**Desktop glue dispensing robot**

**Who needs it**
- Small electronics workshops and training labs that lay glue by hand and get uneven beads.
- They order from our catalogue, put the machine on a bench and run it the same day.

**What it does**
- Three straight axes lay dots, lines and arcs from one 30 ml syringe.

**Targets**
- Working travel: 400 x 400 x 100 mm.
- Speed: 500 mm/s in plan, 350 mm/s up and down.
- Payload: 10 kg of work and fixture, 5 kg at the tool.
- Work up to 400 mm wide and 100 mm tall must pass through.
- Repeatability at the needle: 0.05 mm.
- Stop button: all motion at rest within 0.25 s, and the shot ended. A loaded tool must not drop when power fails.

**Limits**
- The machine itself, at any place of its travel: 650 wide, 700 deep, 700 high. Rear plugs, the work, the pressure controller and the teach pendant are extra.
- Mass with controller and pendant: 50 kg, a lift for two people.
- Supply: 110 or 220 V, 350 W at most.

**Must fit**
- 30 ml barrel, 25.4 mm outside, with Luer lock needles.
- A bought time-pressure controller on 0.5 to 0.7 MPa air, and a bought teach pendant with a 15-pin plug.
- Customers' fixtures, held by M4 screws.
- A mains lead with an IEC C13 connector.

**Surroundings**
- Indoors, with glue drips and solvent wiping. Neither glue nor fixture screws may get from the work into the mechanism.

**Making it**
- 600 a year.
- We are a small machine shop. Tooling that pays only at thousands a year is out.
- Two fitters assemble with hand tools, without scraping or shimming.

**Design reasoning**

**What the loads ask of the axes**

The work side is the heaviest to move in plan: 10 kg plus about 0.8 kg of table and carriage. At 5 m/s² that takes 10.8 x 5 = 54 N, and full speed comes in 0.1 s. The tool side carries 5 kg plus about 1.1 kg of slide and syringe, so the vertical axis holds 6.1 x 9.81 = 60 N all the time.

**Move the work, or move the bridge**

A travelling bridge lets the work lie still, but its drive would push columns, beam and loaded head, about 16 kg, and need 80 N for the same ramp. I fix the bridge and move the table (Y). The head crosses the beam (X) and the tool slides on the head (Z). The price is that large work sweeps over the front and rear of the base.

**Belts, and how hard they may pull**

A screw of 10 mm lead would turn at 3,000 rpm for 500 mm/s, where a stepper has little torque left. A 20-tooth pulley of 3 mm pitch moves 60 mm a turn, so 500 rpm is enough. One 57 mm stepper type serves all axes. Taking 0.67 N m at 500 rpm, on a pitch radius of 9.55 mm, it gives 70 N.

Each run of the belt is tensioned to 35 N, because the motor's shaft bears 75 N sideways. That covers the unloaded belt only: a pull towards the motor goes mostly into the short run, and adds up to its own value on the shaft. Near the motor, 36 N away from it slackens the short run; Y's 54 N needs more tension, and pulley bearings that take it. Y accelerates with 54 N and leaves 16 N for drag.

Z turns at 350 rpm, where the motor gives about 0.8 N m, or 84 N. At the top of the stroke the 60 N load, less 5 N from a balance spring, leaves 29 N before drag, or 4.7 m/s². Full speed then takes 0.35² / (2 x 4.7) = 13 mm, which fits twice into 100 mm.

**Keeping a loaded tool up**

A belt does not lock, so the Z motor has a power-off brake of 1.3 N m, which holds 136 N against 60 N. An extension spring carries about the bare slide's weight at mid-stroke. Its rate of 0.136 N/mm over 113.5 mm adds 15.4 N, so it pulls from just over 5 to about 21 N. A long steel arm under the carriage keeps the spring stretched at the top of the stroke.

**A bridge that does not twist**

The needle hangs 187 mm ahead of the beam's middle and up to 264 below it. Payload and head twist the beam with about 13 N m. An open channel with the beam's walls has a torsion constant near 7,700 mm⁴; free to warp, it would let the needle swing by more than 1 mm. Closing the section behind the rails gives about 1.9 million mm⁴ and 0.008 mm. The beam is therefore a hollow section, 100 high and 96 deep.

X and Z have one guide block on each of two 12 mm rails. With 0.01 mm of play, a 32 mm block turns by 0.3 mrad, and the needle moves 0.08 mm. That breaks the 0.05 target, so all blocks are bought with light preload. Y has two blocks a rail.

**400 mm of travel between two columns**

The columns stand 460 apart. Take away a 46 mm carriage and two buffers of 4.5, and 405 remain. The X pulleys must then sit 5 mm from the beam's ends, and the motor reaches into the hollow right column. A beam some 50 mm longer would keep it out, but would widen the frame from 520 to 570. I choose the narrower machine, and accept that the right column comes off to change that motor.

**Sections, plate and sheet**

The base sides alone use 600 x 2 x 0.515 = 618 m of one section a year, enough for simple extrusion dies. A welded frame would need stress relief, and then a mill that takes the whole frame. Twelve sections in 6063-T6 make the frame, housings, carriages and covers; the X and Z covers share one. Screw ports run along eight of them, so most of their ends need only tapping. Rail beds and block seats are milled.

Short solid pieces are milled, sawn or turned, mostly from 6061-T6. Floor and rear panel are laser-cut steel. The deck is stainless, because it gets the drips and the solvent.

**Square without shims**

Two 4 mm dowels place each main joint from base to needle holder. Two round holes with 0.02 of play would need jig-drilled spacings true to hundredths. Where column meets side, beam meets column and the Y housing meets the base, one hole is therefore a slot that points at the other dowel. It takes up 1.5 mm either way and still holds the heading. Table, head, tool plate and holder still have two round holes, and need such a slot too. The second rail of each axis is set by its carriage.

**Glue, leads and hose**

Rigid covers lie over the X, Y and Z drives, with running gaps of 1.5 to 2.5 mm. The table's fourteen M4 holes are blind. The Z leads and the air hose share a cable chain on top of the beam; leads to the columns rise inside them.

**Power and stop**

Three drivers at 2.8 A and 1.2 A for the card make 9.6 A at 24 V, or 230 W, from a 350 W supply. The stop button closes the Z brake and opens the dispenser's trigger circuit directly. The card ramps X and Y down in 0.08 s, which takes 10.8 x 6.25 = 68 N on Y, and a relay cuts the drivers after 0.2 s. The stop lead's plug has a pitch of its own, so it cannot be swapped with the relay's.

The drives run open loop. Each axis homes on a slotted sensor at one end; buffers or rubber bumpers guard both ends.

**Build and service**

The electrics and the lower cross members go on the floor plate, then sides, upper cross members and front panel. The X and Y axes are prepared as units. Columns and beam follow, the base is wired from above, and deck and Y axis close it. The Z axis is then built up on the X carriage; chain, tool plate and syringe come last. For service the floor drops off past the feet with all its electrics.

**Check against the brief**

- Travel: met, 405 x 405 x 113.5 between stops, against 400 x 400 x 100.
- Speed: met on calculated torque; loaded runs are to be tested.
- Payload: missed at the motors' shafts. The torque carries 10 kg centred on the table and 5 kg at the tool, but a pull towards the motor brings its shaft to between 120 and 154 N at the present tension, against 75. Each drive pulley needs bearings of its own, so that the shaft only turns it. The carriages pass within 1 mm of the pulleys, and the X and Z motors have less than 6 mm behind them, so the room for these bearings has to be worked out. Overhanging work is to be tested.
- Passage: met for 400 x 100, 460 between columns, and the needle rises to 114 above the table.
- Repeatability: to be tested. 5 N of drag alone shifts a stepper by about 0.008 mm.
- Stop: met by calculation on X and Y, 0.08 s against 0.25 (0.2 s takes only 27 N); the brake's delay and the tool's sag in it are to be tested. The trigger ends a shot only in the controller's continuous mode, so that mode must be set; its venting is to be timed. Without power the brake holds a loaded tool, 136 N against 60 N.
- Size: without the guard, met in depth and height; the width is to be tested. From the air hose's arc at the left end of travel to the chain's loop at the right end it comes to about 647, against 650, and the hose hangs freely. The machine is 596 deep without plugs (about 625 with the pendant's lead) and 600 high, both against 700.
- Mass: estimated at 44 kg without the guard, to be weighed.
- Supply: met, 230 W at the 24 V side, or about 270 W at the mains at 85% efficiency, against 350.
- Barrel, needle, controller, pendant, fixture screws and mains lead: met by a 26 mm ring, Luer lock, 0.7 MPa rating, 15-pin socket, M4 threads and C14 inlet.
- Glue and screws: the blind holes stop glue, but screws are missed. A bottomed M4 at 2.8 N m presses with 3.5 kN, and the 0.8 mm under it shears at about 2, so the table must be thicker. The running gaps are open, so splashes and solvent there are to be tested.
- Volume and assembly: dies suit the long sections, but the carriages use only 600 x 0.046 = 28 m (X) to 600 x 0.098 = 59 m (Y) a year; their three dies are to be priced against milling. Joints are dowelled; the fitting time is to be tested.
- Running the same day: setting up is to be timed, and the card's program is not in the model yet.

Weak spots: work 400 deep sweeps about 805 mm of bench. The brake acts through the belt, so a broken belt drops the tool. A spring-closed clamp on a Z rail must hold the slide whenever the brake is closed, and while the brake is open the guard must keep hands away; the longer rails for the clamp have to be worked out. A brake stop can pull up to 136 N, which with the belt's tension makes 70 + 136 = 206 N, above the shaft's 75 N; the pulley must be borne for that, and the stop needs a test. Lost steps go unnoticed until the next homing, and the far ends have no switch; encoders must be added. There is no guard round the moving parts. A clear one must enclose the whole sweep, with its door switch in the stop circuit, and with the front panel's buttons moved to its outside, because it shuts that panel in. That makes it over 805 deep and over 650 wide, and its 2.3 m² of 3 mm plastic sheet adds about 8 kg to the 44, against 50: may the guard be extra to the limits on size and mass?

**Overloaded shafts, a tool that can fall, open sides**

The model that follows has none of the changes named for these three. All of them hold up its release.

design.py (build123d, millimetres) builds the pieces and their assembly, and ends with product, the parts list, where each made piece names the folder of its shop programs. Its other words: bodies: what moves as one, the first standing still; joins: how the copies of a body hold; joints: a tree, each at 0 in the pose drawn; stops: copies that meet at the end of a range; loops: pins that close a linkage; couples: gears, screws, belts and cables; springs: their two ends; cables: drawn only; order: each copy with the way it comes from, and how far; show: about six seconds of the product at work; set: formed after fitting; limp: a chain's hinge; in_place: wound, tied or threaded where it sits; carries: the load of its use; yearly: how many are made in a year; spec: the ratings, loads, sizes and flows of such a product; turn: leaves its place by turning; drives: what moves each axis; tools: tool points with their payload. Part 1 of 4:

FILE: design.py
"""Desktop glue dispensing robot: three belt-driven axes, 400 x 400 x 100 mm, one 30 ml syringe."""
import math
from collections import namedtuple
from functools import cache

from build123d import *


UP, DOWN, LEFT, RIGHT, FRONT, BACK = (0, 0, 1), (0, 0, -1), (-1, 0, 0), (1, 0, 0), (0, -1, 0), (0, 1, 0)
CLEAR = {3: 3.4, 4: 4.5, 5: 5.5, 6: 6.6, 8: 9}
CORE = {3: 2.5, 4: 3.3, 5: 4.2, 6: 5, 8: 6.8}
PITCH = {3: 0.5, 4: 0.7, 5: 0.8, 6: 1, 8: 1.25}
COUNTERBORE = {3: 6, 4: 8, 5: 10}
KEY = {3: 2.5, 4: 3, 5: 4, 6: 5, 8: 6}
EDGE, SEAT_LEAD = 0.4, 0.3  # lead-in chamfers
DRILL_POINT = 0.3  # of its diameter, at 118 degrees
CLINCH_HOLE = {3: 4.2, 4: 5.4}  # for press nuts and standoffs
# Two dowels locate each joint from base to needle: pressed into one piece, and a slip fit in the other, both reamed
DOWEL_D, DOWEL_L, LONG_DOWEL_L, DOWEL_OUT, DOWEL_SPARE = 4, 10, 16, 4, 1.5  # ISO 2338
DOWEL_PRESS, DOWEL_SLIP = DOWEL_D - 0.02, DOWEL_D + 0.02
DOWEL_SLOT = 3  # between the centres of a milled slot, where the second dowel sets only the heading
RUNNING_GAP = 1.5  # between extrusions that pass each other

# Base. A side runs along its own x from the rear, with y inward and z up from its lower edge.
BASE_HALF, SIDE_L, SIDE_W, SIDE_H, SIDE_Z, SIDE_WALL = 230, 515, 30, 120, 25, 3.5
INNER_HALF = BASE_HALF - SIDE_W
DECK_Z, SHEET, PLATE, DECK_LAP = SIDE_Z + SIDE_H, 2, 3, 4
SLOT_Z = (25, 105)
SLOT_MOUTH, SLOT_LIP, SLOT_W, SLOT_DEPTH = 10, 3, 17, 12.5
SIDE_PORTS = [(22, 47.5), (22, 77.5)]
DUCT_X, DUCT_Z, DUCT_D = 55, 62.5, 16  # cable way from the base into each column
FOOT_H, FOOT_D, FOOT_X = 33, 42, 172
MEMBER_W, MEMBER_PORT, MEMBER_BOLT = 40, 10, 18
FLOOR_Z, FLOOR_LOW, FLOOR_BOLTS = FOOT_H, FOOT_H - PLATE, (-130, -MEMBER_BOLT, MEMBER_BOLT, 130)
MEMBER_BELOW, MEMBER_ABOVE = SIDE_Z + SLOT_Z[0] - FLOOR_Z, SIDE_H - PLATE - SLOT_Z[1]
LOWER_MEMBERS, UPPER_MEMBERS = (68, 467), (136, 420)  # from the rear
MEMBERS = [(x, z) for row, z in zip((LOWER_MEMBERS, UPPER_MEMBERS), SLOT_Z) for x in row]
SIDE_SCREWS = [(x + k * MEMBER_PORT, SIDE_W - SIDE_WALL, z) for x, z in MEMBERS for k in (-1, 1)]

# Front panel, from the front end of the sides and their lower edge.
PANEL_WALL, PANEL_FLAT, PANEL_NOSE, PANEL_FACE, PANEL_LOW, PANEL_SLOPE = 3, 23, 70, 50, 6, 32
END_CAP_T = 5
PANEL_HALF = BASE_HALF - END_CAP_T
PANEL_PORTS = [(-20, 113), (-63, 78), (-43, 13)]
CORNER_T, CORNER_Z, CORNER_H, CORNER_SCREW = 12, 62.5, 76, 30
CAP_SCREWS = PANEL_PORTS + [(-CORNER_T / 2, CORNER_Z + k * CORNER_SCREW) for k in (-1, 1)]
BUTTON_X, STOP_X, BUTTON_DOWN, BUTTON_D, STOP_D = (12, 62, 162), 112, 25, 19, 16
ROCKER_X, ROCKER_Z, ROCKER_CUT = 128, 32, (28, 22)
SOCKET_X, SOCKET_Z, SOCKET_PITCH, JACK_HOLE = -129, 29, 25, 3.1  # D-sub, shell size E
SLOPE_IN = (0, math.sin(math.radians(PANEL_SLOPE)), -math.cos(math.radians(PANEL_SLOPE)))

# Electrics in the rear panel and on the floor, which comes off downward past the feet with all that it carries
SUPPLY_AT, SUPPLY_SIZE, SUPPLY_HOLES = (132, -240), (115, 215, 30), (25, 75)
DRIVER_X, DRIVER_Y, DRIVER_HOLE, DRIVER_H = (-70, -120, -170), -250, 56, 76
RELAY_AT, RELAY_HOLE = (10, -385), 30
FUSES_AT, FUSE_WAYS, FUSE_SEAT = (-20, -425), (-18, -6, 6, 18), 14
EARTH_AT, BOND_AT, REAR_EARTH, PANEL_EARTH, DECK_EARTH = (176, -395), (95, -420), (122, 70), (90, -20), (40, -470)
CARD_AT, CARD_SIZE, CARD_HOLES, CARD_RADIUS, CARD_T, STANDOFF_L = (10, -250), (100, 160), (45, 75), 3, 1.6, 10
CARD_PLUGS = {"supply": (-25, -72), "stop": (-8, -72), "relay": (5, -72), "buttons": (24, -72),
              "Y driver": (-44, 44), "X driver": (-44, 26), "Z driver": (-44, 8), "brake": (-44, -12), "pendant": (-44, -32),
              "Z home": (-29, 73), "fan": (-15, 73), "Y home": (-1, 73), "trigger": (13, 73), "X home": (27, 73), "user": (42, 28)}
# The card's plugs are JST XH, but the two-pin ones with 24 V ahead of the stop contact each have a series that no other lead fits
STOP_PITCH, FAN_PITCH = 3.96, 2  # JST VH, JST PH
FAN_AT, FAN_SIZE, FAN_T, FAN_HOLE = (-120, 95), 60, 10, 25
INLET_AT, INLET_CUT, INLET_HOLE = (160, 95), (28.5, 33.5), 18  # IEC 60320 C14 with fuse and filter
USER_AT, USER_PITCH = (85, 100), 47  # D-sub, shell size B
TRIGGER_AT, TRIGGER_D = (-60, 95), 12

# Columns. A column runs up its own x, with y to the rear and z outward from the face that lies on the base.
COLUMN_T, COLUMN_D, COLUMN_Y, COLUMN_Z, COLUMN_WALL = 30, 96, -69, 30, 4
COLUMN_BOLT, PLUG_D, COLUMN_PORTS = 34, 14, [(45, 24), (-45, 24)]
COLUMN_LINES, COLUMN_FRONT_LINE = (-36, -29, 0, 29, 36), 25  # fine vees along the outer and the front face
COLUMN_DOWELS = [(5, -26), (83, 26)]  # into the side
SIDE_DOWELS = [(-COLUMN_Y - y, COLUMN_Z - SIDE_Z + x) for x, y in COLUMN_DOWELS]
BEAM_Z, BEAM_HALF_H = 448, 50
COLUMN_L = BEAM_Z + BEAM_HALF_H - COLUMN_Z

# An axis runs along its own x from motor to idler, with z up from the rail seat. All three share their drive
WEB, MOTOR_PLATE_T = 5, 6
MOTOR_SIZE, MOTOR_L, MOTOR_HOLE, MOTOR_PILOT, SHAFT_D, SHAFT_FLAT = 57, 56, 47.14 / 2, 38.1, 6.35, 2.65  # NEMA 23
MOTOR_FACE = -WEB - MOTOR_PLATE_T
PLATE_SCREWS = [(x, y) for x in (22, 34) for y in (-12, 12)]
TEETH, BELT_PITCH, TOOTH_DEPTH, GROOVE_D = 20, 3, 1.2, 1.9  # HTD 3M
LEAD = TEETH * BELT_PITCH
PULLEY_D = round(LEAD / math.pi - 0.76, 2)
BRAKE_D, BRAKE_L = 56, 15  # on the Z motor: springs close it, 24 V opens it
BELT_Z, BELT_W, BELT_T, BELT_TOOTH = 1.5, 15, 1.25, 1.75  # tensioned to 35 N in each run, for the 75 N that the motor's shaft bears
HUB_D, HUB_Z, TEETH_Z, TEETH_TOP, SET_SCREW_Z = 14, -8, 0.8, 17.3, -3.5
IDLER_BORE, FLANGE_D, FLANGE_T, SPIGOT_D, RIM_D, RIM_H, RIM_BORE = 11.5, 22, 0.5, 15.5, 16.5, 0.3, 13
BEARING_BORE, BEARING_D, BEARING_W, BEARING_Z, SEAT_PRESS = 5, 13, 4, 5, 0.01  # 695
BEARING_TOP, WASHER_T = BEARING_Z + 2 * BEARING_W, 0.5
PIN_D, PIN_TAIL, PIN_SEAT, PIN_COLLAR, COLLAR_TOP, PIN_NECK, PIN_THREAD = 8, 10, -0.5, 10, 1, 7, 8
NOTCH_HALF, NOTCH_END, TENSION_BOSS, TENSION_L, TENSION_LIP, TENSION_SCREWS, JACK_AT = 12, 11, 8, 42, 18, (-22, -35), (-7, -3.2)
RAIL_W, RAIL_H, RAIL_PITCH, RAIL_SEAT, RAIL_FLOAT = 12, 8, 25, 3.5, 0.5  # MGN12; one rail lies on its shoulder, the other is set by the carriage
SHOULDER_H = 1.5
BLOCK_L, BLOCK_W, BLOCK_TOP, BLOCK_HOLE = 45.4, 27, 13, 10  # MGN12H, preloaded, so that the single block on each rail of X and Z cannot rock
CEILING, CARRIAGE_TOP, BLOCK_SEAT = 19, 22.5, 20
CLAMP_L, CLAMP_Z, CLAMP_SCREWS, WEDGE_H, WEDGE_ANGLE = 15, 3, [(-4, 5), (4, 5)], 4, 30
YOKE_Y, YOKE_T, YOKE_HOLE, BELT_SQUEEZE = (-3, 12.5), 2, 4.2, 0.15
FLAG_T, FLAG_L, FLAG_H, FLAG_TIP, FLAG_HOLES, FLAG_EDGE = 1.5, 16, 13.5, (12, 7), (-4.5, -11.5), 4
FLAG_REACH = {"Y": 4.7, "X": 8, "Z": 8}  # from blade to screws
SENSOR_BASE, SENSOR_TAIL, SENSOR_HOLES = 3.5, -6.5, [(-3.5, -4), (-3.5, 4)]
# Two buffers at each end of X and Y give 3.7 and take 1.4 J, the loaded table at full speed
BUFFER_D, BUFFER_L, BUFFER_PROUD, BUFFER_BORE, BUFFER_Z = 6, 15, 4.5, 7, (BLOCK_TOP + CARRIAGE_TOP) / 2
STROKE, OVERTRAVEL = 400, 2.5  # of X and Y, and what is left at each end

# Y axis and table
Y_CENTRE, Y_BASE_HALF, Y_WALL_IN, Y_WALL_H = -261, 56, 53.7, 9
Y_COVER_HALF, Y_COVER_LOW, Y_COVER_BOSS, COVER_T, Y_END_T = 60, 15, (53.5, 18.9), 2, 3
Y_COVER_TOP = CARRIAGE_TOP + RUNNING_GAP + COVER_T
Y_PORTS = [(-48.5, -1), (48.5, -1)]  # set low, under the way of the guide blocks
Y_COVER_PORTS = [(-56.4, 22.2), (56.4, 22.2)]
Y_SENSOR, Y_LEAD_HOLE, SLEEVE_D, SLEEVE_L = (-216, -17.7), -170, 14, 6
TABLE_L, TABLE_HALF, TABLE_Z, TABLE_T, TABLE_SKIN = 98, 71, Y_COVER_TOP + RUNNING_GAP, 6.5, 0.8
Y_EARS = (Y_COVER_HALF + RUNNING_GAP, TABLE_HALF)
TABLE_EAR, TABLE_DOWEL_OUT, TABLE_SEAM, EAR_SEAM, SEAM_DEPTH = 66, 3, 59, 13, 0.3
TABLE_SCREWS, TABLE_DOWELS = [(x, k * TABLE_EAR) for x in (-31, 31) for k in (-1, 1)], [(0, -TABLE_EAR), (0, TABLE_EAR)]
TABLE_HOLES = [(x, k * y) for y, row in ((4.5, (-14, 14)), (17.5, (-23, 0, 23)), (31, (-14, 14))) for x in row for k in (-1, 1)]
Y_HALF = (STROKE + TABLE_L) / 2 + OVERTRAVEL + BUFFER_PROUD

# X axis
X_SEAT_Y, BEAM_BACK, BEAM_FRONT, BEAM_WALL = -92, -71, 25, 4
BEAM_PORTS = [(y, z) for y in (-45, 45) for z in (-60, -12, 15)]
BEAM_DOWELS = [(-45, -4.5), (45, -4.5)]
COVER_HALF, COVER_H, COVER_FLAT, COVER_SCREW = 40, 12, 28, 15.5
X_COVER_HALF, X_COVER_Z, COVER_END_T, X_COVER_SCREW = 253, 28, 9, 247.5
X_CARRIAGE_L, EAR_TOP, HEAD_BOLTS = 2 * (BASE_HALF - OVERTRAVEL - BUFFER_PROUD) - STROKE, 50, (14, 46)
X_EARS = (COVER_HALF + RUNNING_GAP, 51)
X_SENSOR = -236
BEAM_HOLE, BEAM_HOLE_D = (-214, -44), 16  # where the Z leads leave the beam's top

# Z axis, tool plate and syringe
HEAD_X, Z_HALF, Z_HALF_W, Z_WALL_H, Z_CAP_T, Z_COVER_Z = 8, 141, 50, 38, 8, 50
Z_SEAT_Y = X_SEAT_Y - EAR_TOP - WEB
Z_PORTS = [(y, z) for y in (-45, 45) for z in (-0.5, 33)]
Z_CARRIAGE_L, Z_EARS, Z_EAR_TOP, Z_RISE = 62, (42, 52), 65, 68
BUMPER_D, BUMPER_L, BUMPER_Z, BUMPER_STUD, STOP_BLOCK, STOP_SCREWS = 20, 15, 19, 8, (40, 12, 25), (18, 33)
SPRING_TOP, SPRING_X, SPRING_Y, SPRING_UP, SPRING_D, SPRING_WIRE, SPRING_COILS = -135, 111, 14.5, 10, 13, 1.2, 92
ARM_W, ARM_SCREWS, POST_SEAT = 12, [(18, 16), (26, 16)], CARRIAGE_TOP + SHEET
Z_SENSOR, Z_LEAD_HOLE, Z_LEAD_D = 29, (-134, -36), 10
BOX_D, BOX_H, BOX_T, BOX_TAIL, BOX_HOLE = 84, 76, 1.5, 46, (-35, -40, 16)
BOX_VENT = 24  # the floor of the box stops short of the housing
BOX_SCREWS = [(x, y) for x in (-38, 38) for y in (10, 33)]
TOOL_W, TOOL_H, TOOL_T = 110, 200, 8
TOOL_BOLTS, TOOL_HOLES = [(x, -15 - 35 * row) for row in range(4) for x in (-47, 47)], (-100, -140, -160, -180)
TOOL_DOWELS, HOLDER_DOWELS = [(-47, -32.5), (47, -32.5)], [(-17, -24), (17, -24)]
HOLDER_W, HOLDER_T, HOLDER_TOP, HOLDER_H, HOLDER_TAPER, STEADY_W, STEADY_T = 48, 8, -146, 84, 40, 20, 9
NEEDLE_OUT, RING_L, RING_BORE, STEADY_L = 36, 46, 26, 47
ADAPTER_D, ADAPTER_NECK, ADAPTER_SEAT = 12, 9.8, 7.5  # the adapter stands on a step in the steady
RING_SCREWS = [(-17, -HOLDER_T / 2), (17, -HOLDER_T / 2)]
BARREL_D, BARREL_BORE, BARREL_L, BARREL_Z, NEEDLE_Z = 25.4, 22.6, 118.5, 272, 230  # 30 ml barrel with Luer lock
Z_FALL = NEEDLE_Z - (DECK_Z + WEB + TABLE_Z + TABLE_T) - 0.5  # on its bumper the needle is 0.5 above the table

LINK_PITCH, LINK_H, LINK_W, LINK_INSIDE, LINK_BEND = 20, 20, 38, 30, 31
CHAIN_X, CHAIN_Y, CHAIN_PAD = -178, -34, 2
CHAIN_Z = BEAM_Z + BEAM_HALF_H + CHAIN_PAD + LINK_H / 2 + 0.2
HEADINGS = [0] * 16 + [90 + LINK_BEND * (k - 2.5) for k in range(6)] + [180] * 7
CHAIN_SCREWS = [(LINK_PITCH / 2, y) for y in (-7, 7)]
BRACKET_X, BRACKET_DROP, BRACKET_REACH, BRACKET_SCREWS = (-36, 24), 34, 44, [(-5, -16), (15, -16)]

# Dispenser and pendant
DISPENSER_SIZE, DISPENSER_FEET, OUTLET_AT = (192, 130, 90), 5, (-77, 20)
PENDANT_T = 24

Slide = namedtuple("Slide", "name frame motor idler carriage length clamp gauge rail rail_at blocks body carrier")
Y_AXIS = Slide("Y", Plane((0, Y_CENTRE, DECK_Z + WEB), FRONT, UP).location, -225, 225, 21, TABLE_L, 0, 39, 505, 0, (-24, 24), "frame", "table")
X_AXIS = Slide("X", Plane((0, X_SEAT_Y, BEAM_Z), LEFT, FRONT).location, -225, 225, -HEAD_X, X_CARRIAGE_L, 0, 26.5, 455, 0, (0,), "frame", "head")
Z_AXIS = Slide("Z", Plane((HEAD_X, Z_SEAT_Y, BEAM_Z), DOWN, FRONT).location, -106, 119, -27, Z_CARRIAGE_L, 19, 26.5, 170, -34, (0,), "head", "tool")
AXES = (Y_AXIS, X_AXIS, Z_AXIS)
Y_BOLTS = [(x + Y_CENTRE, k * MEMBER_BOLT, 0) for x in UPPER_MEMBERS for k in (-1, 1)]
Z_BOLTS = [(j * HEAD_BOLTS[1], k * HEAD_BOLTS[0], 0) for j in (-1, 1) for k in (-1, 1)]
Y_DOWELS, HEAD_DOWELS = [(x + Y_CENTRE, 0) for x in UPPER_MEMBERS], [(0, -HEAD_BOLTS[1]), (0, HEAD_BOLTS[1])]
Z_STOPS = [(Z_AXIS.carriage + k * (Z_CARRIAGE_L / 2 + run + BUMPER_L), y) for k, run, y in ((-1, Z_RISE, 31), (1, Z_FALL, -Z_AXIS.gauge))]
STOP_BOLTS = [(Z_STOPS[1][0] + x, Z_STOPS[1][1]) for x in STOP_SCREWS]
# Each flag breaks its sensor's beam 2.5 before the carriage meets its stop
FLAG_PLACE = {"Y": Plane((1 - FLAG_L / 2, Y_SENSOR[1], CEILING), LEFT, DOWN).location,
              "X": Plane((2 - X_CARRIAGE_L / 2, 0, CARRIAGE_TOP), LEFT, UP).location,
              "Z": Plane((4.5 - Z_CARRIAGE_L / 2, 0, CARRIAGE_TOP), LEFT, UP).location}

SIDE_PLACES = [Plane((-BASE_HALF, 0, SIDE_Z), FRONT, UP).location, Plane((BASE_HALF, 0, SIDE_Z), BACK, UP).location]
COLUMN_PLACES = [Plane((k * BASE_HALF, COLUMN_Y, COLUMN_Z), UP, (k, 0, 0)).location for k in (-1, 1)]
PANEL = Pos(0, -SIDE_L, SIDE_Z)
REAR = Plane((0, PLATE, 0), RIGHT, FRONT).location
TOOL = Plane((HEAD_X, Z_SEAT_Y - Z_EAR_TOP, BEAM_Z - Z_AXIS.carriage + Z_CARRIAGE_L / 2), RIGHT, FRONT).location
HOLDER = TOOL * Pos(0, HOLDER_TOP, TOOL_T)
SYRINGE = Pos(HEAD_X, Z_SEAT_Y - Z_EAR_TOP - TOOL_T - NEEDLE_OUT, 0)
BOX = Pos(HEAD_X, Z_SEAT_Y + WEB, BEAM_Z + Z_HALF)
DISPENSER = Pos(-368, -111, 0) * Rot(0, 0, -4.3)
PENDANT = Pos(-374.6, -76, 135.6) * Rot(0, 0, -68) * Rot(71, 0, 0) * Rot(0, 0, -6)


# ---------------------------------------------------------------- features

def aim(point, way):
    """A place at point, with its z along way."""
    return Plane(Vector(*point), z_dir=way).location


def into(point, way):
    """The place of a screw that bears at point and is driven along way."""
    return aim(point, -Vector(way))


def level(points, z):
    return [(x, y, z) for x, y in points]


def corners(x, y):
    return [(j * x, k * y) for j in (-1, 1) for k in (-1, 1)]


def mirrored(half):
    """A symmetric outline from its right half."""
    return half + [(-x, *rest) for x, *rest in reversed(half) if x]


def outline(points):
    """A polygon; a third number rounds that corner."""
    with BuildSketch() as shape:
        Polygon([p[:2] for p in points], align=None)
        for x, y, radius in (p for p in points if len(p) == 3):
            fillet(shape.vertices().sort_by_distance((x, y, 0))[0], radius)
    return shape.sketch


def rectangle(x0, x1, y0, y1, radius=0):
    return outline([(x, y, radius) if radius else (x, y) for x, y in ((x0, y0), (x1, y0), (x1, y1), (x0, y1))])


def block(x0, x1, y0, y1, z0, z1, mode=Mode.ADD):
    with Locations(((x0 + x1) / 2, (y0 + y1) / 2, (z0 + z1) / 2)):
        Box(abs(x1 - x0), abs(y1 - y0), abs(z1 - z0), mode=mode)


def prism(sketch, start, end, plane=Plane.XY, mode=Mode.ADD):
    extrude(plane.offset(start) * sketch, end - start, dir=plane.z_dir, mode=mode)


def turned(points, mode=Mode.ADD):
    """A body of revolution about z through (radius, z)."""
    revolve(Plane.XZ * outline(points), Axis.Z, mode=mode)


def hexagon(flats):
    with BuildSketch() as shape:
        RegularPolygon(flats / 2, 6, major_radius=False)
    return shape.sketch


def pegs(points, way, d, length, mode=Mode.ADD):
    with Locations(*[aim(p, way) for p in points]):
        Cylinder(d / 2, length, align=(Align.CENTER, Align.CENTER, Align.MIN), mode=mode)


def holes(points, way, d, depth):
    pegs(points, way, d, depth, Mode.SUBTRACT)


def cones(points, way, d):
    with Locations(*[aim(p, way) for p in points]):
        Cone(d / 2, 0.5, d / 2 - 0.5, align=(Align.CENTER, Align.CENTER, Align.MIN), mode=Mode.SUBTRACT)


def countersunk(points, way, m, depth):
    holes(points, way, CLEAR[m], depth)
    cones(points, way, 2.24 * m)


def counterbored(points, way, m, seat, depth):
    holes(points, way, CLEAR[m], depth)
    holes(points, way, COUNTERBORE[m], seat)


def pointed_holes(points, way, d, depth):
    """Blind holes that end in the point of a twist drill."""
    holes(points, way, d, depth)
    with Locations(*[aim(Vector(*p) + Vector(way) * depth, way) for p in points]):
        Cone(d / 2, 0, DRILL_POINT * d, align=(Align.CENTER, Align.CENTER, Align.MIN), mode=Mode.SUBTRACT)


def dowel_seats(points, way, inside=DOWEL_L - DOWEL_OUT, cut=holes):
    cut(points, way, DOWEL_PRESS, inside + DOWEL_SPARE)


def dowel_holes(points, way, depth=DOWEL_OUT + DOWEL_SPARE):
    holes(points, way, DOWEL_SLIP, depth)


def rounds(points, d, mode=Mode.ADD):
    with Locations(*points):
        Circle(d / 2, mode=mode)


def tap_ports(ports, m, depth, x0, x1):
    """Threads in both ends of an extrusion's screw ports."""
    holes([(x0, *p) for p in ports], RIGHT, m, depth)
    holes([(x1, *p) for p in ports], LEFT, m, depth)


def mirror_of(piece, plane):
    with BuildPart() as part:
        add(piece)
        mirror(about=plane, mode=Mode.REPLACE)
    return part.part


# ---------------------------------------------------------------- base

def side_section():
    inner = SIDE_W - SIDE_WALL
    with BuildSketch() as section:
        add(outline([(0, 0, 1), (SIDE_W, 0, 1), (SIDE_W, SIDE_H - PLATE), (SIDE_W - DECK_LAP, SIDE_H - PLATE), (SIDE_W - DECK_LAP, SIDE_H), (0, SIDE_H, 2)]))
        for z in SLOT_Z:
            add(rectangle(0, SLOT_LIP, z - SLOT_MOUTH / 2, z + SLOT_MOUTH / 2), mode=Mode.SUBTRACT)
            add(rectangle(SLOT_LIP, SLOT_DEPTH, z - SLOT_W / 2, z + SLOT_W / 2, 0.5), mode=Mode.SUBTRACT)
            add(rectangle(SLOT_DEPTH + 4, inner, z - SLOT_W / 2, z + SLOT_W / 2, 1.5), mode=Mode.SUBTRACT)
        add(rectangle(SIDE_WALL, inner, 6, SLOT_Z[0] - 12.5, 1.5), mode=Mode.SUBTRACT)
        add(rectangle(SIDE_WALL, inner, SLOT_Z[0] + 12.5, SLOT_Z[1] - 12.5, 1.5), mode=Mode.SUBTRACT)
        for y, z in SIDE_PORTS:
            add(outline([(y - 5, z - 5, 4), (inner, z - 5), (inner, z + 5), (y - 5, z + 5, 4)]))
        rounds(SIDE_PORTS, CORE[5], Mode.SUBTRACT)
        add(rectangle(14, 18, SIDE_H - 3, SIDE_H), mode=Mode.SUBTRACT)
        add(rectangle(4, 9, 0, 3), mode=Mode.SUBTRACT)
        with Locations((0, sum(SLOT_Z) / 2)), GridLocations(0, 3.5, 1, 9):
            Polygon((0.25, 0), (-0.25, 2), (-0.25, -2), align=None, mode=Mode.SUBTRACT)
    return section.sketch


def column_slot():
    """The lower dowel places the column. The upper one only sets it upright, in a slot that points at the lower"""
    lower, upper = SIDE_DOWELS
    with BuildSketch() as slot:
        with Locations(upper):
            SlotCenterToCenter(DOWEL_SLOT, DOWEL_SLIP, rotation=math.degrees(math.atan2(upper[1] - lower[1], upper[0] - lower[0])))
    return slot.sketch


@cache
def make_left_side():
    with BuildPart() as side:
        prism(side_section(), 0, SIDE_L, Plane.YZ)
        tap_ports(SIDE_PORTS, 5, 16, 0, SIDE_L)
        holes(SIDE_SCREWS, BACK, CLEAR[5], SIDE_WALL)
        holes(SIDE_SCREWS, FRONT, 9.5, SIDE_W)
        holes([(DUCT_X, 0, DUCT_Z)], BACK, DUCT_D, SIDE_W)
        dowel_holes([(x, 0, z) for x, z in SIDE_DOWELS[:1]], BACK)
        prism(column_slot(), -DOWEL_OUT - DOWEL_SPARE, 0, Plane.XZ, Mode.SUBTRACT)
        dowel_holes([(x, SIDE_W, SLOT_Z[1]) for x in UPPER_MEMBERS], FRONT)
    return side.part


def make_right_side():
    return mirror_of(make_left_side(), Plane.YZ)


MEMBER_PORTS = [(-MEMBER_PORT, 0), (MEMBER_PORT, 0)]


def member_section():
    with BuildSketch() as section:
        add(rectangle(-MEMBER_W / 2, MEMBER_W / 2, -MEMBER_BELOW, MEMBER_ABOVE, 1.5))
        for k in (-1, 1):
            add(rectangle(k * 6, k * 15, -MEMBER_BELOW + 5, -6.5, 1.5), mode=Mode.SUBTRACT)
        rounds(MEMBER_PORTS, CORE[5], Mode.SUBTRACT)
    return section.sketch


def make_cross_member():
    """Two carry the floor and the feet, two the deck and the Y axis"""
    with BuildPart() as member:
        prism(member_section(), -INNER_HALF, INNER_HALF, Plane.YZ)
        tap_ports(MEMBER_PORTS, 5, 16, -INNER_HALF, INNER_HALF)
        holes([(k * MEMBER_BOLT, 0, MEMBER_ABOVE) for k in (-1, 1)], DOWN, 5, 15)
        holes([(x, 0, -MEMBER_BELOW) for x in FLOOR_BOLTS], UP, 5, 12)
        holes([(k * FOOT_X, 0, -MEMBER_BELOW) for k in (-1, 1)], UP, 6, 18)
        dowel_seats([(0, 0, MEMBER_ABOVE)], DOWN, LONG_DOWEL_L - PLATE - DOWEL_OUT, pointed_holes)
        for k in (-1, 1):
            dowel_seats([(k * INNER_HALF, 0, 0)], (-k, 0, 0), cut=pointed_holes)
    return member.part


FEET = [(k * FOOT_X, -x) for x in LOWER_MEMBERS for k in (-1, 1)]
FLOOR_SCREWS = [(x, -y) for y in LOWER_MEMBERS for x in FLOOR_BOLTS]
SUPPLY_SCREWS = [(SUPPLY_AT[0] + x, SUPPLY_AT[1] + y) for x, y in corners(*SUPPLY_HOLES)]
DRIVER_SCREWS = [(x, DRIVER_Y + k * DRIVER_HOLE) for x in DRIVER_X for k in (-1, 1)]
RELAY_SCREWS = [(x + k * RELAY_HOLE, y) for x, y in (RELAY_AT, FUSES_AT) for k in (-1, 1)]
CARD_SCREWS = [(CARD_AT[0] + x, CARD_AT[1] + y) for x, y in corners(*CARD_HOLES)]


def make_floor():
    with BuildPart() as floor:
        with BuildSketch():
            add(rectangle(0.3 - INNER_HALF, INNER_HALF - 0.3, 0.3 - SIDE_L, -0.3, 2))
            with Locations((DRIVER_X[1], -375)), GridLocations(10, 0, 12, 1):
                SlotOverall(70, 4, rotation=90, mode=Mode.SUBTRACT)
        extrude(amount=PLATE)
        for points, d in ((FEET, FOOT_D + 2), (FLOOR_SCREWS, CLEAR[5]), (SUPPLY_SCREWS, CLEAR[4]), (DRIVER_SCREWS + RELAY_SCREWS, CLINCH_HOLE[4]),
                          (CARD_SCREWS, CLINCH_HOLE[3]), ([EARTH_AT, BOND_AT], 4)):
            holes(level(points, 0), UP, d, PLATE)
    return floor.part


def make_deck():
    half = INNER_HALF + DECK_LAP - 0.3
    with BuildPart() as deck:
        with BuildSketch():
            add(rectangle(-half, half, 0.2 - SIDE_L, -0.2, 1))
            # windows for the Y motor, its sensor's lead and the tension block
            add(rectangle(-32, 32, Y_CENTRE - Y_LEAD_HOLE - 16, Y_CENTRE - Y_AXIS.motor + 30, 2), mode=Mode.SUBTRACT)
            add(rectangle(-14, 14, Y_CENTRE - Y_AXIS.idler - TENSION_LIP - 4, Y_CENTRE - Y_AXIS.idler + TENSION_L + 4, 2), mode=Mode.SUBTRACT)
            rounds([(y, Y_CENTRE - x) for x, y, _ in Y_BOLTS], CLEAR[5], Mode.SUBTRACT)
            rounds([(y, Y_CENTRE - x) for x, y in Y_DOWELS], CLEAR[DOWEL_D], Mode.SUBTRACT)
            rounds([DECK_EARTH], 4, Mode.SUBTRACT)
        extrude(amount=PLATE)
    return deck.part


REAR_SCREWS = [(k * (BASE_HALF - y), SIDE_Z + z) for k in (-1, 1) for y, z in SIDE_PORTS]
FAN_SCREWS = [(FAN_AT[0] + x, FAN_AT[1] + y) for x, y in corners(FAN_HOLE, FAN_HOLE)]
INLET_SCREWS = [(INLET_AT[0] + k * INLET_HOLE, INLET_AT[1]) for k in (-1, 1)]


def d_window(x, y, pitch):
    """The cut-out for a D-sub socket behind the panel, IEC 60807-3."""
    with BuildSketch() as window:
        with Locations((x, y)):
            RectangleRounded(pitch - 4.5, 11.4, 2.5)
        rounds([(x + k * pitch / 2, y) for k in (-1, 1)], JACK_HOLE)
    return window.sketch


def make_rear_panel():
    with BuildPart() as panel:
        with BuildSketch():
            add(rectangle(-BASE_HALF, BASE_HALF, SIDE_Z, DECK_Z, 2))
            for k in range(-3, 4):
                with Locations((FAN_AT[0] + 7 * k, FAN_AT[1])):
                    SlotOverall(2 * math.sqrt(27 ** 2 - (7 * k) ** 2), 4, rotation=90, mode=Mode.SUBTRACT)
            with Locations(INLET_AT):
                RectangleRounded(*INLET_CUT, 1, mode=Mode.SUBTRACT)
            add(d_window(*USER_AT, USER_PITCH), mode=Mode.SUBTRACT)
        extrude(amount=PLATE)
        for points, d in ((REAR_SCREWS, CLEAR[5]), (FAN_SCREWS, CLEAR[4]), (INLET_SCREWS, 3), ([TRIGGER_AT], TRIGGER_D + 0.3), ([REAR_EARTH], 4)):
            holes(level(points, 0), UP, d, PLATE)
    return panel.part


def panel_outline(rear=0):
    nose_top = SIDE_H - (PANEL_NOSE - PANEL_FLAT) * math.tan(math.radians(PANEL_SLOPE))
    return outline([(rear, PANEL_LOW), (rear, SIDE_H), (-PANEL_FLAT, SIDE_H, 5), (-PANEL_NOSE, nose_top, 8), (-PANEL_NOSE, 64, 8), (-PANEL_FACE, 54, 6), (-PANEL_FACE, PANEL_LOW, 4)])


def panel_section():
    with BuildSketch() as section:
        add(panel_outline(10))
        add(offset(panel_outline(10), -PANEL_WALL, mode=Mode.PRIVATE), mode=Mode.SUBTRACT)
        for (y, z), (dy, dz) in zip(PANEL_PORTS, ((0, 1), (-1, 0), (-1, -1))):
            with Locations((y + 2.5 * dy, z + 2.5 * dz)):
                RectangleRounded(9 + 5 * abs(dy), 9 + 5 * abs(dz), 3)
        add(panel_outline(), mode=Mode.INTERSECT)
        rounds(PANEL_PORTS, CORE[4], Mode.SUBTRACT)
    return section.sketch


def on_slope(x):
    return (x, -PANEL_FLAT + BUTTON_DOWN * SLOPE_IN[2], SIDE_H - BUTTON_DOWN * SLOPE_IN[1])


def panel_windows():
    with BuildSketch() as windows:
        with Locations((ROCKER_X, ROCKER_Z)):
            RectangleRounded(*ROCKER_CUT, 2.2)
        add(d_window(SOCKET_X, SOCKET_Z, SOCKET_PITCH))
    return windows.sketch


def make_front_panel():
    with BuildPart() as panel:
        prism(panel_section(), -PANEL_HALF, PANEL_HALF, Plane.YZ)
        tap_ports(PANEL_PORTS, 4, 13, -PANEL_HALF, PANEL_HALF)
        holes([on_slope(x) for x in BUTTON_X], SLOPE_IN, BUTTON_D + 0.5, PANEL_WALL + 1)
        holes([on_slope(STOP_X)], SLOPE_IN, STOP_D + 0.5, PANEL_WALL + 1)
        prism(panel_windows(), PANEL_FACE - PANEL_WALL, PANEL_FACE, Plane.XZ, Mode.SUBTRACT)
        holes([(*PANEL_EARTH, PANEL_LOW)], UP, 4, PANEL_WALL)  # the earth stud, in a patch that is masked for anodising
    return panel.part


@cache
def make_right_end_cap():
    with BuildPart() as cap:
        prism(panel_outline(), 0, END_CAP_T)
        countersunk(level(CAP_SCREWS, END_CAP_T), DOWN, 4, END_CAP_T)
    return cap.part


def make_left_end_cap():
    return mirror_of(make_right_end_cap(), Plane.YZ)


def make_corner_block():
    """Ties an end cap to the side's screw ports; z = 0 lies on the cap"""
    with BuildPart() as corner:
        block(-CORNER_H / 2, CORNER_H / 2, -CORNER_T / 2, CORNER_T / 2, END_CAP_T - SIDE_W, 0)
        holes([(z - CORNER_Z, -CORNER_T / 2, END_CAP_T - y) for y, z in SIDE_PORTS], BACK, CLEAR[5], CORNER_T)
        holes([(k * CORNER_SCREW, 0, 0) for k in (-1, 1)], DOWN, 4, 13)
    return corner.part


# ---------------------------------------------------------------- columns

COLUMN_BOLTS = [(SIDE_Z + z - COLUMN_Z, k * COLUMN_BOLT) for z in SLOT_Z for k in (-1, 1)]
COLUMN_SCREWS = [(BEAM_Z - COLUMN_Z + y, X_SEAT_Y - z - COLUMN_Y) for y, z in BEAM_PORTS]
BEAM_DOWEL_SLOT, BEAM_DOWEL_HOLE = [(BEAM_Z - COLUMN_Z + y, X_SEAT_Y - z - COLUMN_Y) for y, z in BEAM_DOWELS]
COLUMN_FRONT_WALL, COLUMN_REAR_WALL, PORT_BOSS, WINDOW_DEPTH, SENSOR_WAY = 6, 3, 20, 24.5, (-26, 12)
SPACER_D, SPACER_L, SPACER_HOLE, BELT_WAY = 7, 24, 7.8, 6


def column_section():
    half = COLUMN_D / 2
    front, rear, top = COLUMN_FRONT_WALL - half, half - COLUMN_REAR_WALL, COLUMN_T - COLUMN_WALL
    with BuildSketch() as section:
        add(outline([(-half, 0, 1), (half, 0, 1), (half, COLUMN_T, 3), (-half, COLUMN_T, 3)]))
        add(outline([(front, COLUMN_WALL, 0.3), (rear, COLUMN_WALL, 1), (rear, PORT_BOSS, 1), (41, PORT_BOSS, 2), (41, top, 0.8), (front, top, 0.4)]), mode=Mode.SUBTRACT)
        rounds(COLUMN_PORTS, CORE[3], Mode.SUBTRACT)
        with Locations(*[(y, COLUMN_T) for y in COLUMN_LINES], (-half, COLUMN_FRONT_LINE), (0, 0)):
            RegularPolygon(SEAM_DEPTH, 4, mode=Mode.SUBTRACT)
        with Locations((-COLUMN_BOLT, 0), (COLUMN_BOLT, 0)):
            Rectangle(3, 2, mode=Mode.SUBTRACT)
    return section.sketch


def column_window():
    """The way for the X motor, the pulleys and the leads, behind the beam's end"""
    x, rear, step, front = BEAM_Z - COLUMN_Z, COLUMN_D / 2 - COLUMN_REAR_WALL, X_SEAT_Y - COLUMN_Y + 3, COLUMN_FRONT_WALL - COLUMN_D / 2
    return outline([(x + u, y, r) for u, y, r in ((38, rear, 4.5), (-38, rear, 4.5), (-38, step, 4.5), (-16, step, 2), (-16, front, 4.5), (16, front, 4.5), (16, step, 2), (38, step, 4.5))])


def column_recess():
    """Takes the rear screw port away where the X motor lies; to change that motor, the right column comes off its dowels"""
    x = BEAM_Z - COLUMN_Z
    return rectangle(x - 38, x + 38, 20, COLUMN_D / 2 - COLUMN_REAR_WALL, 4.5)


def belt_way():
    """Lies under the X cover, and lets the belt and its idler come out to the front"""
    x, front = BEAM_Z - COLUMN_Z, -COLUMN_D / 2
    return rectangle(x - FLANGE_D / 2 - 0.5, x + FLANGE_D / 2 + 0.5, front - 6, front + 12, 4.5)


def beam_slot():
    """The upper dowel places the beam. The lower one only keeps it from turning, in a slot that points at the upper"""
    with BuildSketch() as slot:
        with Locations(BEAM_DOWEL_SLOT):
            SlotCenterToCenter(DOWEL_SLOT, DOWEL_SLIP)
    return slot.sketch


@cache
def make_left_column():
    beam, front = BEAM_Z - COLUMN_Z, -COLUMN_D / 2
    with BuildPart() as column:
        prism(column_section(), 0, COLUMN_L, Plane.YZ)
        prism(column_window(), 0, COLUMN_WALL + 1, mode=Mode.SUBTRACT)
        prism(column_recess(), 0, WINDOW_DEPTH, mode=Mode.SUBTRACT)
        prism(belt_way(), 0, BELT_WAY, mode=Mode.SUBTRACT)
        holes([(SIDE_Z + DUCT_Z - COLUMN_Z, -DUCT_X - COLUMN_Y, 0)], UP, DUCT_D, COLUMN_WALL)
        holes(level(COLUMN_BOLTS, 0), UP, CLEAR[8], COLUMN_WALL)
        holes(level(COLUMN_BOLTS, COLUMN_T), DOWN, PLUG_D, 12)
        holes(level(COLUMN_SCREWS, COLUMN_T), DOWN, SPACER_HOLE, COLUMN_WALL + 1)
        holes(level(COLUMN_SCREWS, 0), UP, CLEAR[4], COLUMN_WALL)  # the spacer under each head presses this wall onto the beam
        dowel_seats(level(COLUMN_DOWELS, 0), UP)
        dowel_holes([(*BEAM_DOWEL_HOLE, 0)], UP)
        prism(beam_slot(), 0, COLUMN_WALL, mode=Mode.SUBTRACT)
        holes([(COLUMN_L, *p) for p in COLUMN_PORTS], LEFT, 3, 9)
        holes([(beam + k * COVER_SCREW, front, X_COVER_SCREW - BASE_HALF) for k in (-1, 1)], BACK, 4, COLUMN_FRONT_WALL + 2)
        holes([(beam + y, front, -X_SENSOR - x - BASE_HALF) for x, y in SENSOR_HOLES], BACK, 3, COLUMN_FRONT_WALL)
        holes([(beam + SENSOR_WAY[0], front, SENSOR_WAY[1])], BACK, SLEEVE_D, COLUMN_FRONT_WALL)
    return column.part


def make_right_column():
    return mirror_of(make_left_column(), Plane.XZ)


def make_column_cap():
    half = COLUMN_D / 2
    with BuildPart() as cap:
        prism(outline([(-half, 0, 1), (half, 0, 1), (half, COLUMN_T, 3), (-half, COLUMN_T, 3)]), 0, SHEET)
        holes(level(COLUMN_PORTS, 0), UP, CLEAR[3], SHEET)
    return cap.part


# ---------------------------------------------------------------- the drive that all axes share

def rail_holes(axis):
    count = round(axis.rail / RAIL_PITCH)
    return [(k - (count - 1) / 2) * RAIL_PITCH for k in range(count)]


def rail_screws(axis):
    """Every second hole of a long rail takes a screw, counted from both ends."""
    along = rail_holes(axis)
    half = along[:len(along) // 2:2 if len(along) > 8 else 1]
    return [(axis.rail_at + j * x, k * axis.gauge) for k in (-1, 1) for j in (1, -1) for x in half]


def block_screws(axis):
    return [(at + x, k * axis.gauge + y) for k in (-1, 1) for at in axis.blocks for x, y in corners(BLOCK_HOLE, BLOCK_HOLE)]


def flag_screws(axis):
    """The table's flag is screwed from above, through the carriage."""
    z, way = (CEILING - CARRIAGE_TOP, UP) if axis is Y_AXIS else (FLAG_T, DOWN)
    return [FLAG_PLACE[axis.name] * into((x, FLAG_REACH[axis.name], z), way) for x in FLAG_HOLES]


def buffer_places(axis):
    return [aim((j * axis.length / 2, k * axis.gauge, BUFFER_Z), (j, 0, 0)) for j, k in corners(1, 1)]


def rail_bed(axis):
    """The milled floor that both rails stand on, from one shoulder to the other."""
    return -axis.gauge - RAIL_W / 2 - RAIL_FLOAT, axis.gauge + RAIL_W / 2


def rail_shoulders(axis):
    for y, k in zip(rail_bed(axis), (-1, 1)):
        add(rectangle(y, y + 2 * k, 0, SHOULDER_H))


def notch(end, way, reach):
    """The open notch for a pulley or tension block, reaching past the housing's end."""
    x = end - way * NOTCH_END
    return outline([(x, -NOTCH_HALF, 3.2), (way * reach, -NOTCH_HALF), (way * reach, NOTCH_HALF), (x, NOTCH_HALF, 3.2)])


def tension_slots(axis):
    with BuildSketch() as slots:
        with Locations(*[(axis.idler + x, 0) for x in TENSION_SCREWS]):
            SlotCenterToCenter(4, CLEAR[4])
    return slots.sketch


def drive_seats(axis, half):
    holes(level(rail_screws(axis), 0), DOWN, 3, WEB)
    countersunk([(axis.motor + x, y, 0) for x, y in PLATE_SCREWS], DOWN, 4, WEB)
    prism(notch(axis.idler, 1, half + 1), -WEB, 0, mode=Mode.SUBTRACT)
    prism(tension_slots(axis), -WEB, 0, mode=Mode.SUBTRACT)


def carriage_holes(axis, top):
    counterbored(level(block_screws(axis), top), DOWN, 3, top - BLOCK_SEAT, top - BLOCK_TOP)
    countersunk([(axis.clamp + x, y, CARRIAGE_TOP) for x, y in CLAMP_SCREWS], DOWN, 3, CARRIAGE_TOP - CEILING)
    (countersunk if axis is Y_AXIS else holes)([(screw.position.X, screw.position.Y, CARRIAGE_TOP) for screw in flag_screws(axis)], DOWN, 3, CARRIAGE_TOP - CEILING)


def buffer_bores(axis):
    """Each buffer's foot stands in the drill's cone."""
    for place in buffer_places(axis):
        pointed_holes([place.position], -Plane(place).z_dir, BUFFER_BORE, BUFFER_L - BUFFER_PROUD - DRILL_POINT * (BUFFER_BORE - BUFFER_D))


def make_motor_plate():
    half = MOTOR_SIZE / 2 + 0.5
    with BuildPart() as plate:
        prism(rectangle(-half, half + 10, -half, half, 2), MOTOR_FACE, -WEB)
        holes([(0, 0, MOTOR_FACE)], UP, MOTOR_PILOT, MOTOR_PLATE_T)
        cones([(0, 0, MOTOR_FACE)], UP, MOTOR_PILOT + 2 * SEAT_LEAD)
        holes(level(corners(MOTOR_HOLE, MOTOR_HOLE) + PLATE_SCREWS, MOTOR_FACE), UP, 4, MOTOR_PLATE_T)
    return plate.part


def pulley_section():
    with BuildSketch() as section:
        Circle(PULLEY_D / 2)
        with PolarLocations(PULLEY_D / 2 - TOOTH_DEPTH + GROOVE_D / 2 + 1, TEETH):
            SlotCenterToCenter(2, GROOVE_D, mode=Mode.SUBTRACT)
        fillet(section.vertices().filter_by(lambda v: math.hypot(v.X, v.Y) > PULLEY_D / 2 - 0.01), 0.15)
    return section.sketch


def spigot_length(inside):
    """As turned, with the metal for the rim."""
    return FLANGE_T + RIM_H * (RIM_D ** 2 - inside ** 2) / (SPIGOT_D ** 2 - inside ** 2)


def spigot(z, way, inside, blank):
    """A flange's seat at the end of the teeth; its rim is peened over the flange."""
    pegs([(0, 0, z)], way, SPIGOT_D, spigot_length(inside) if blank else FLANGE_T)
    if not blank:
        pegs([(0, 0, z + way[2] * FLANGE_T)], way, RIM_D, RIM_H)


def make_belt_flange():
    return make_ring(SPIGOT_D + 0.2, FLANGE_D, FLANGE_T)


def make_pulley(blank=False):
    """Flanged on both sides, 16.5 apart."""
    with BuildPart() as pulley:
        prism(pulley_section(), TEETH_Z, TEETH_TOP)
        turned([(0, HUB_Z), (HUB_D / 2 - EDGE, HUB_Z), (HUB_D / 2, HUB_Z + EDGE), (HUB_D / 2, TEETH_Z), (0, TEETH_Z)])
        spigot(TEETH_Z, DOWN, HUB_D, blank)
        spigot(TEETH_TOP, UP, RIM_BORE, blank)
        holes([(0, 0, TEETH_TOP)], UP, RIM_BORE, 2)
        holes([(0, 0, HUB_Z)], UP, SHAFT_D, TEETH_TOP - HUB_Z)
        cones([(0, 0, HUB_Z)], UP, SHAFT_D + 2 * EDGE)
        for way in (RIGHT, BACK):
            holes([(0, 0, SET_SCREW_Z)], way, 3, HUB_D)
    return pulley.part

def make_idler(blank=False):
    """Toothed like the pulley, so that both runs of the belt lie parallel to the rails."""
    seat, top = BEARING_D - SEAT_PRESS, TEETH_TOP + (spigot_length(BEARING_D) if blank else FLANGE_T + RIM_H)
    with BuildPart() as idler:
        prism(pulley_section(), TEETH_Z, TEETH_TOP)
        spigot(TEETH_Z, DOWN, IDLER_BORE, blank)
        spigot(TEETH_TOP, UP, BEARING_D, blank)
        holes([(0, 0, top)], DOWN, IDLER_BORE, top)
        holes([(0, 0, top)], DOWN, seat, top - BEARING_Z)
        cones([(0, 0, top)], DOWN, seat + 2 * SEAT_LEAD)
    return idler.part


PIN_PRESS, PIN_SLIP, PIN_TOP = 0.03, 0.01, BEARING_TOP - 0.2


def make_idler_pin():
    """A screw and washer in its end clamp both inner rings onto the neck."""
    tail, journal = (PIN_D + PIN_PRESS) / 2, (BEARING_BORE - PIN_SLIP) / 2
    with BuildPart() as pin:
        turned([(0, -PIN_TAIL), (tail - EDGE, -PIN_TAIL), (tail, EDGE - PIN_TAIL), (tail, PIN_SEAT), (PIN_COLLAR / 2, PIN_SEAT), (PIN_COLLAR / 2, COLLAR_TOP), (PIN_NECK / 2, COLLAR_TOP),
                (PIN_NECK / 2, BEARING_Z), (journal, BEARING_Z), (journal, PIN_TOP - EDGE), (journal - EDGE, PIN_TOP), (0, PIN_TOP)])
        holes([(0, 0, PIN_TOP)], DOWN, 3, PIN_THREAD)
    return pin.part


def make_tension_block():
    """Its lip closes the notch behind the idler. The jack screw is reached behind the Y end plate and the Z bottom cap;
    on X under the left column's cap, where a long key swings 75 degrees once the upper middle beam screw is out."""
    half = NOTCH_HALF - 0.2
    with BuildPart() as tensioner:
        block(-TENSION_L, TENSION_LIP, -half, half, MOTOR_FACE, -WEB)
        block(-TENSION_BOSS, TENSION_BOSS, -half, half, -WEB, PIN_SEAT)
        holes([(0, 0, PIN_SEAT)], DOWN, PIN_D, PIN_SEAT - MOTOR_FACE)
        cones([(0, 0, PIN_SEAT)], DOWN, PIN_D + 2 * SEAT_LEAD)
        holes([(x, 0, -WEB) for x in TENSION_SCREWS], DOWN, 4, MOTOR_PLATE_T)
        holes([(TENSION_BOSS, *JACK_AT)], LEFT, 3, 2 * TENSION_BOSS)
    return tensioner.part


CLAMP_FACE, CLAMP_TOP, POCKET_D = PULLEY_D / 2, CEILING - YOKE_T, BELT_TOOTH - 0.05
YOKE_FACE, WEDGE_RUN = CLAMP_FACE + BELT_T - BELT_SQUEEZE, WEDGE_H * math.tan(math.radians(WEDGE_ANGLE))
CLAMP_TEETH = [((k + 0.5) * BELT_PITCH - CLAMP_L / 2, CLAMP_FACE - TOOTH_DEPTH + POCKET_D / 2) for k in range(CLAMP_L // BELT_PITCH)]


def make_belt_clamp():
    """The toothed jaw inside the belt: five teeth wedge in pockets that are narrower than they are, and its back is a wedge."""
    with BuildPart() as clamp:
        prism(outline([(0, CLAMP_Z), (CLAMP_FACE, CLAMP_Z), (CLAMP_FACE, CLAMP_TOP), (WEDGE_RUN, CLAMP_TOP), (0, CLAMP_TOP - WEDGE_H)]), -CLAMP_L / 2, CLAMP_L / 2, Plane.YZ)
        holes(level(CLAMP_TEETH, CLAMP_TOP), DOWN, POCKET_D, CLAMP_TOP - CLAMP_Z)
        holes(level(CLAMP_SCREWS, CLAMP_TOP), DOWN, 3, 9)
    return clamp.part


def make_clamp_yoke():
    """Straddles jaw and belt. The two screws draw the jaw up into it, and the wedge pulls its long leg onto the belt's back,
    which is squeezed by 0.15, with about 220 N, when the jaw comes home."""
    near, far = YOKE_Y
    with BuildPart() as yoke:
        prism(outline([(near, CEILING), (near, CLAMP_TOP - WEDGE_H), (0, CLAMP_TOP - WEDGE_H), (WEDGE_RUN, CLAMP_TOP), (YOKE_FACE, CLAMP_TOP), (YOKE_FACE, CLAMP_Z), (far, CLAMP_Z), (far, CEILING)]),
              -CLAMP_L / 2, CLAMP_L / 2, Plane.YZ)
        holes(level(CLAMP_SCREWS, CEILING), DOWN, YOKE_HOLE, YOKE_T + 1)
    return yoke.part


def flag_slots(reach):
    """They set the home point by 1 each way."""
    with BuildSketch() as slots:
        with Locations(*[(x, reach) for x in FLAG_HOLES]):
            SlotCenterToCenter(2, CLEAR[3])
    return slots.sketch


def flag_blade(reach):
    t, r, wide = FLAG_T, FLAG_T, reach + FLAG_EDGE
    prism(outline([(-t / 2, 0, r + t), (wide, 0), (wide, t), (t / 2, t, r), (t / 2, FLAG_H), (-t / 2, FLAG_H)]), -FLAG_L, 0, Plane.YZ)
    block(0, FLAG_TIP[0], -t / 2, t / 2, FLAG_H - FLAG_TIP[1], FLAG_H)


def make_home_flag():
    with BuildPart() as flag:
        flag_blade(FLAG_REACH["X"])
        prism(flag_slots(FLAG_REACH["X"]), 0, FLAG_T, mode=Mode.SUBTRACT)
    return flag.part


def make_table_flag():
    """Hangs under the Y carriage beside the belt, by two threads in its foot."""
    with BuildPart() as flag:
        flag_blade(FLAG_REACH["Y"])
        holes([(x, FLAG_REACH["Y"], 0) for x in FLAG_HOLES], UP, 3, FLAG_T)
    return flag.part


# ---------------------------------------------------------------- Y axis

def y_housing_section():
    with BuildSketch() as section:
        add(outline(mirrored([(Y_BASE_HALF, -WEB, 0.5), (Y_BASE_HALF, Y_WALL_H, 0.5), (Y_WALL_IN, Y_WALL_H, 0.5), (Y_WALL_IN, SHOULDER_H, 0.5)])))
        add(rectangle(*rail_bed(Y_AXIS), 0, SHOULDER_H), mode=Mode.SUBTRACT)
        rounds(Y_PORTS, CORE[3], Mode.SUBTRACT)
    return section.sketch


Y_SENSOR_PLACE = Plane((*Y_SENSOR, 0), LEFT, UP).location


def dowel_slot():
    """The front dowel sets only the heading."""
    with BuildSketch() as slot:
        with Locations(Y_DOWELS[1]):
            SlotCenterToCenter(DOWEL_SLOT, DOWEL_SLIP)
    return slot.sketch


def make_y_housing():
    with BuildPart() as housing:
        prism(y_housing_section(), -Y_HALF, Y_HALF, Plane.YZ)
        tap_ports(Y_PORTS, 3, 10, -Y_HALF, Y_HALF)
        drive_seats(Y_AXIS, Y_HALF)
        holes([(Y_AXIS.motor, 0, 0)], DOWN, 2 * NOTCH_HALF, WEB)
        holes(Y_BOLTS, DOWN, CLEAR[5], WEB)
        dowel_holes(level(Y_DOWELS[:1], 0), DOWN, WEB)
        prism(dowel_slot(), -WEB, 0, mode=Mode.SUBTRACT)
        holes([(Y_SENSOR_PLACE * Pos(*p)).position for p in SENSOR_HOLES], DOWN, 3, WEB)
        holes([(Y_LEAD_HOLE, Y_SENSOR[1], 0)], DOWN, SLEEVE_D, WEB)
    return housing.part


def y_cover_section():
    out, top, t = Y_COVER_HALF, Y_COVER_TOP, COVER_T
    with BuildSketch() as section:
        add(outline(mirrored([(out, top, 1), (out, Y_COVER_LOW, 0.5), (out - t, Y_COVER_LOW, 0.5), (out - t, Y_COVER_BOSS[1]), (*Y_COVER_BOSS, 2), (Y_COVER_BOSS[0], top - t, 0.5)])))
        rounds(Y_COVER_PORTS, CORE[3], Mode.SUBTRACT)
    return section.sketch


def make_y_cover():
    with BuildPart() as cover:
        prism(y_cover_section(), -Y_HALF, Y_HALF, Plane.YZ)
        tap_ports(Y_COVER_PORTS, 3, 10, -Y_HALF, Y_HALF)
    return cover.part


def make_y_end_plate():
    with BuildPart() as plate:
        prism(rectangle(-Y_COVER_HALF, Y_COVER_HALF, -WEB, Y_COVER_TOP, 1), 0, Y_END_T)
        holes(level(Y_PORTS + Y_COVER_PORTS, 0), UP, CLEAR[3], Y_END_T)
    return plate.part


def y_carriage_section():
    """The wings pass under the cover's skirts, and the ears rise outside it to the table."""
    gap, inner = RUNNING_GAP, Y_AXIS.gauge - BLOCK_W / 2
    ear, hook, skirt, under, over = Y_EARS[0], Y_BASE_HALF + gap, Y_COVER_HALF - COVER_T - gap, Y_WALL_H + gap, Y_COVER_LOW - gap
    side, step = (v - gap for v in Y_COVER_BOSS)
    return outline(mirrored([(inner, CEILING), (inner, BLOCK_TOP), (53, BLOCK_TOP), (53, under), (ear, under, 0.5), (ear, 3, 0.5), (hook, 3), (hook, -3), (TABLE_HALF, -3, 1),
                             (TABLE_HALF, EAR_SEAM - 0.5), (TABLE_HALF - SEAM_DEPTH, EAR_SEAM), (TABLE_HALF, EAR_SEAM + 0.5), (TABLE_HALF, TABLE_Z),
                             (ear, TABLE_Z), (ear, over, 0.4), (skirt, over, 0.4), (skirt, step), (side, step), (side, BLOCK_SEAT), (45.5, BLOCK_SEAT), (45.5, CARRIAGE_TOP, 0.5)]))


def make_y_carriage():
    with BuildPart() as carriage:
        prism(y_carriage_section(), -TABLE_L / 2, TABLE_L / 2, Plane.YZ)
        carriage_holes(Y_AXIS, CARRIAGE_TOP)
        buffer_bores(Y_AXIS)
        holes(level(TABLE_SCREWS, TABLE_Z), DOWN, 3, 10)
        dowel_seats(level(TABLE_DOWELS, TABLE_Z), DOWN, DOWEL_L - TABLE_DOWEL_OUT)
    return carriage.part


def make_table():
    """The fixture's holes are blind, so that neither screws nor glue reach the cover."""
    with BuildPart() as table:
        prism(rectangle(-TABLE_L / 2, TABLE_L / 2, -TABLE_HALF, TABLE_HALF, 0.5), 0, TABLE_T)
        for y in (-TABLE_SEAM, TABLE_SEAM):
            prism(outline([(y - SEAM_DEPTH, TABLE_T), (y, TABLE_T - SEAM_DEPTH), (y + SEAM_DEPTH, TABLE_T)]), -TABLE_L / 2, TABLE_L / 2, Plane.YZ, Mode.SUBTRACT)
        counterbored(level(TABLE_SCREWS, TABLE_T), DOWN, 3, 3, TABLE_T)
        holes(level(TABLE_HOLES, TABLE_T), DOWN, 4, TABLE_T - TABLE_SKIN)
        dowel_holes(level(TABLE_DOWELS, 0), UP, TABLE_DOWEL_OUT + DOWEL_SPARE)
    return table.part


# ---------------------------------------------------------------- X axis

def beam_section():
    out, inner = BEAM_HALF_H, BEAM_HALF_H - BEAM_WALL
    with BuildSketch() as section:
        add(outline(mirrored([(out, BEAM_BACK, 0.5), (out, BEAM_FRONT, 2), (inner + 1, BEAM_FRONT, 0.5), (inner + 1, 19), (41.5, 19, 3), (41.5, 11.5, 3), (inner, 11.5, 1), (inner, 0, 1)])))
        add(outline(mirrored([(40, BEAM_BACK + 3, 1), (40, -55, 3), (inner, -55, 1), (inner, -17, 1), (40, -17, 3), (40, -WEB, 1)])), mode=Mode.SUBTRACT)
        add(outline([(1 - out, BEAM_BACK), (-out - CHAIN_PAD, BEAM_BACK, 0.5), (-out - CHAIN_PAD, -36, 0.5), (1 - out, -36)]))  # the chain's bed, level with the column caps
        rail_shoulders(X_AXIS)
        with Locations(*[(k * out, z) for k in (-1, 1) for z in (-24, 6)]):
            Rectangle(2, 3, mode=Mode.SUBTRACT)
        rounds(BEAM_PORTS, CORE[4], Mode.SUBTRACT)
    return section.sketch


def make_beam():
    top = -BEAM_HALF_H - CHAIN_PAD
    with BuildPart() as beam:
        prism(beam_section(), -BASE_HALF, BASE_HALF, Plane.YZ)
        tap_ports(BEAM_PORTS, 4, 14, -BASE_HALF, BASE_HALF)
        for k in (-1, 1):
            dowel_seats([(k * BASE_HALF, *p) for p in BEAM_DOWELS], (-k, 0, 0), cut=pointed_holes)
        drive_seats(X_AXIS, BASE_HALF)
        prism(notch(X_AXIS.motor, -1, BASE_HALF + 1), -WEB, 0, mode=Mode.SUBTRACT)
        holes([(-BEAM_HOLE[0], top, X_SEAT_Y - BEAM_HOLE[1])], BACK, BEAM_HOLE_D, 13)
        holes([(LINK_PITCH - CHAIN_X - x, top, X_SEAT_Y - CHAIN_Y - y) for x, y in CHAIN_SCREWS], BACK, 3, 12)
    return beam.part
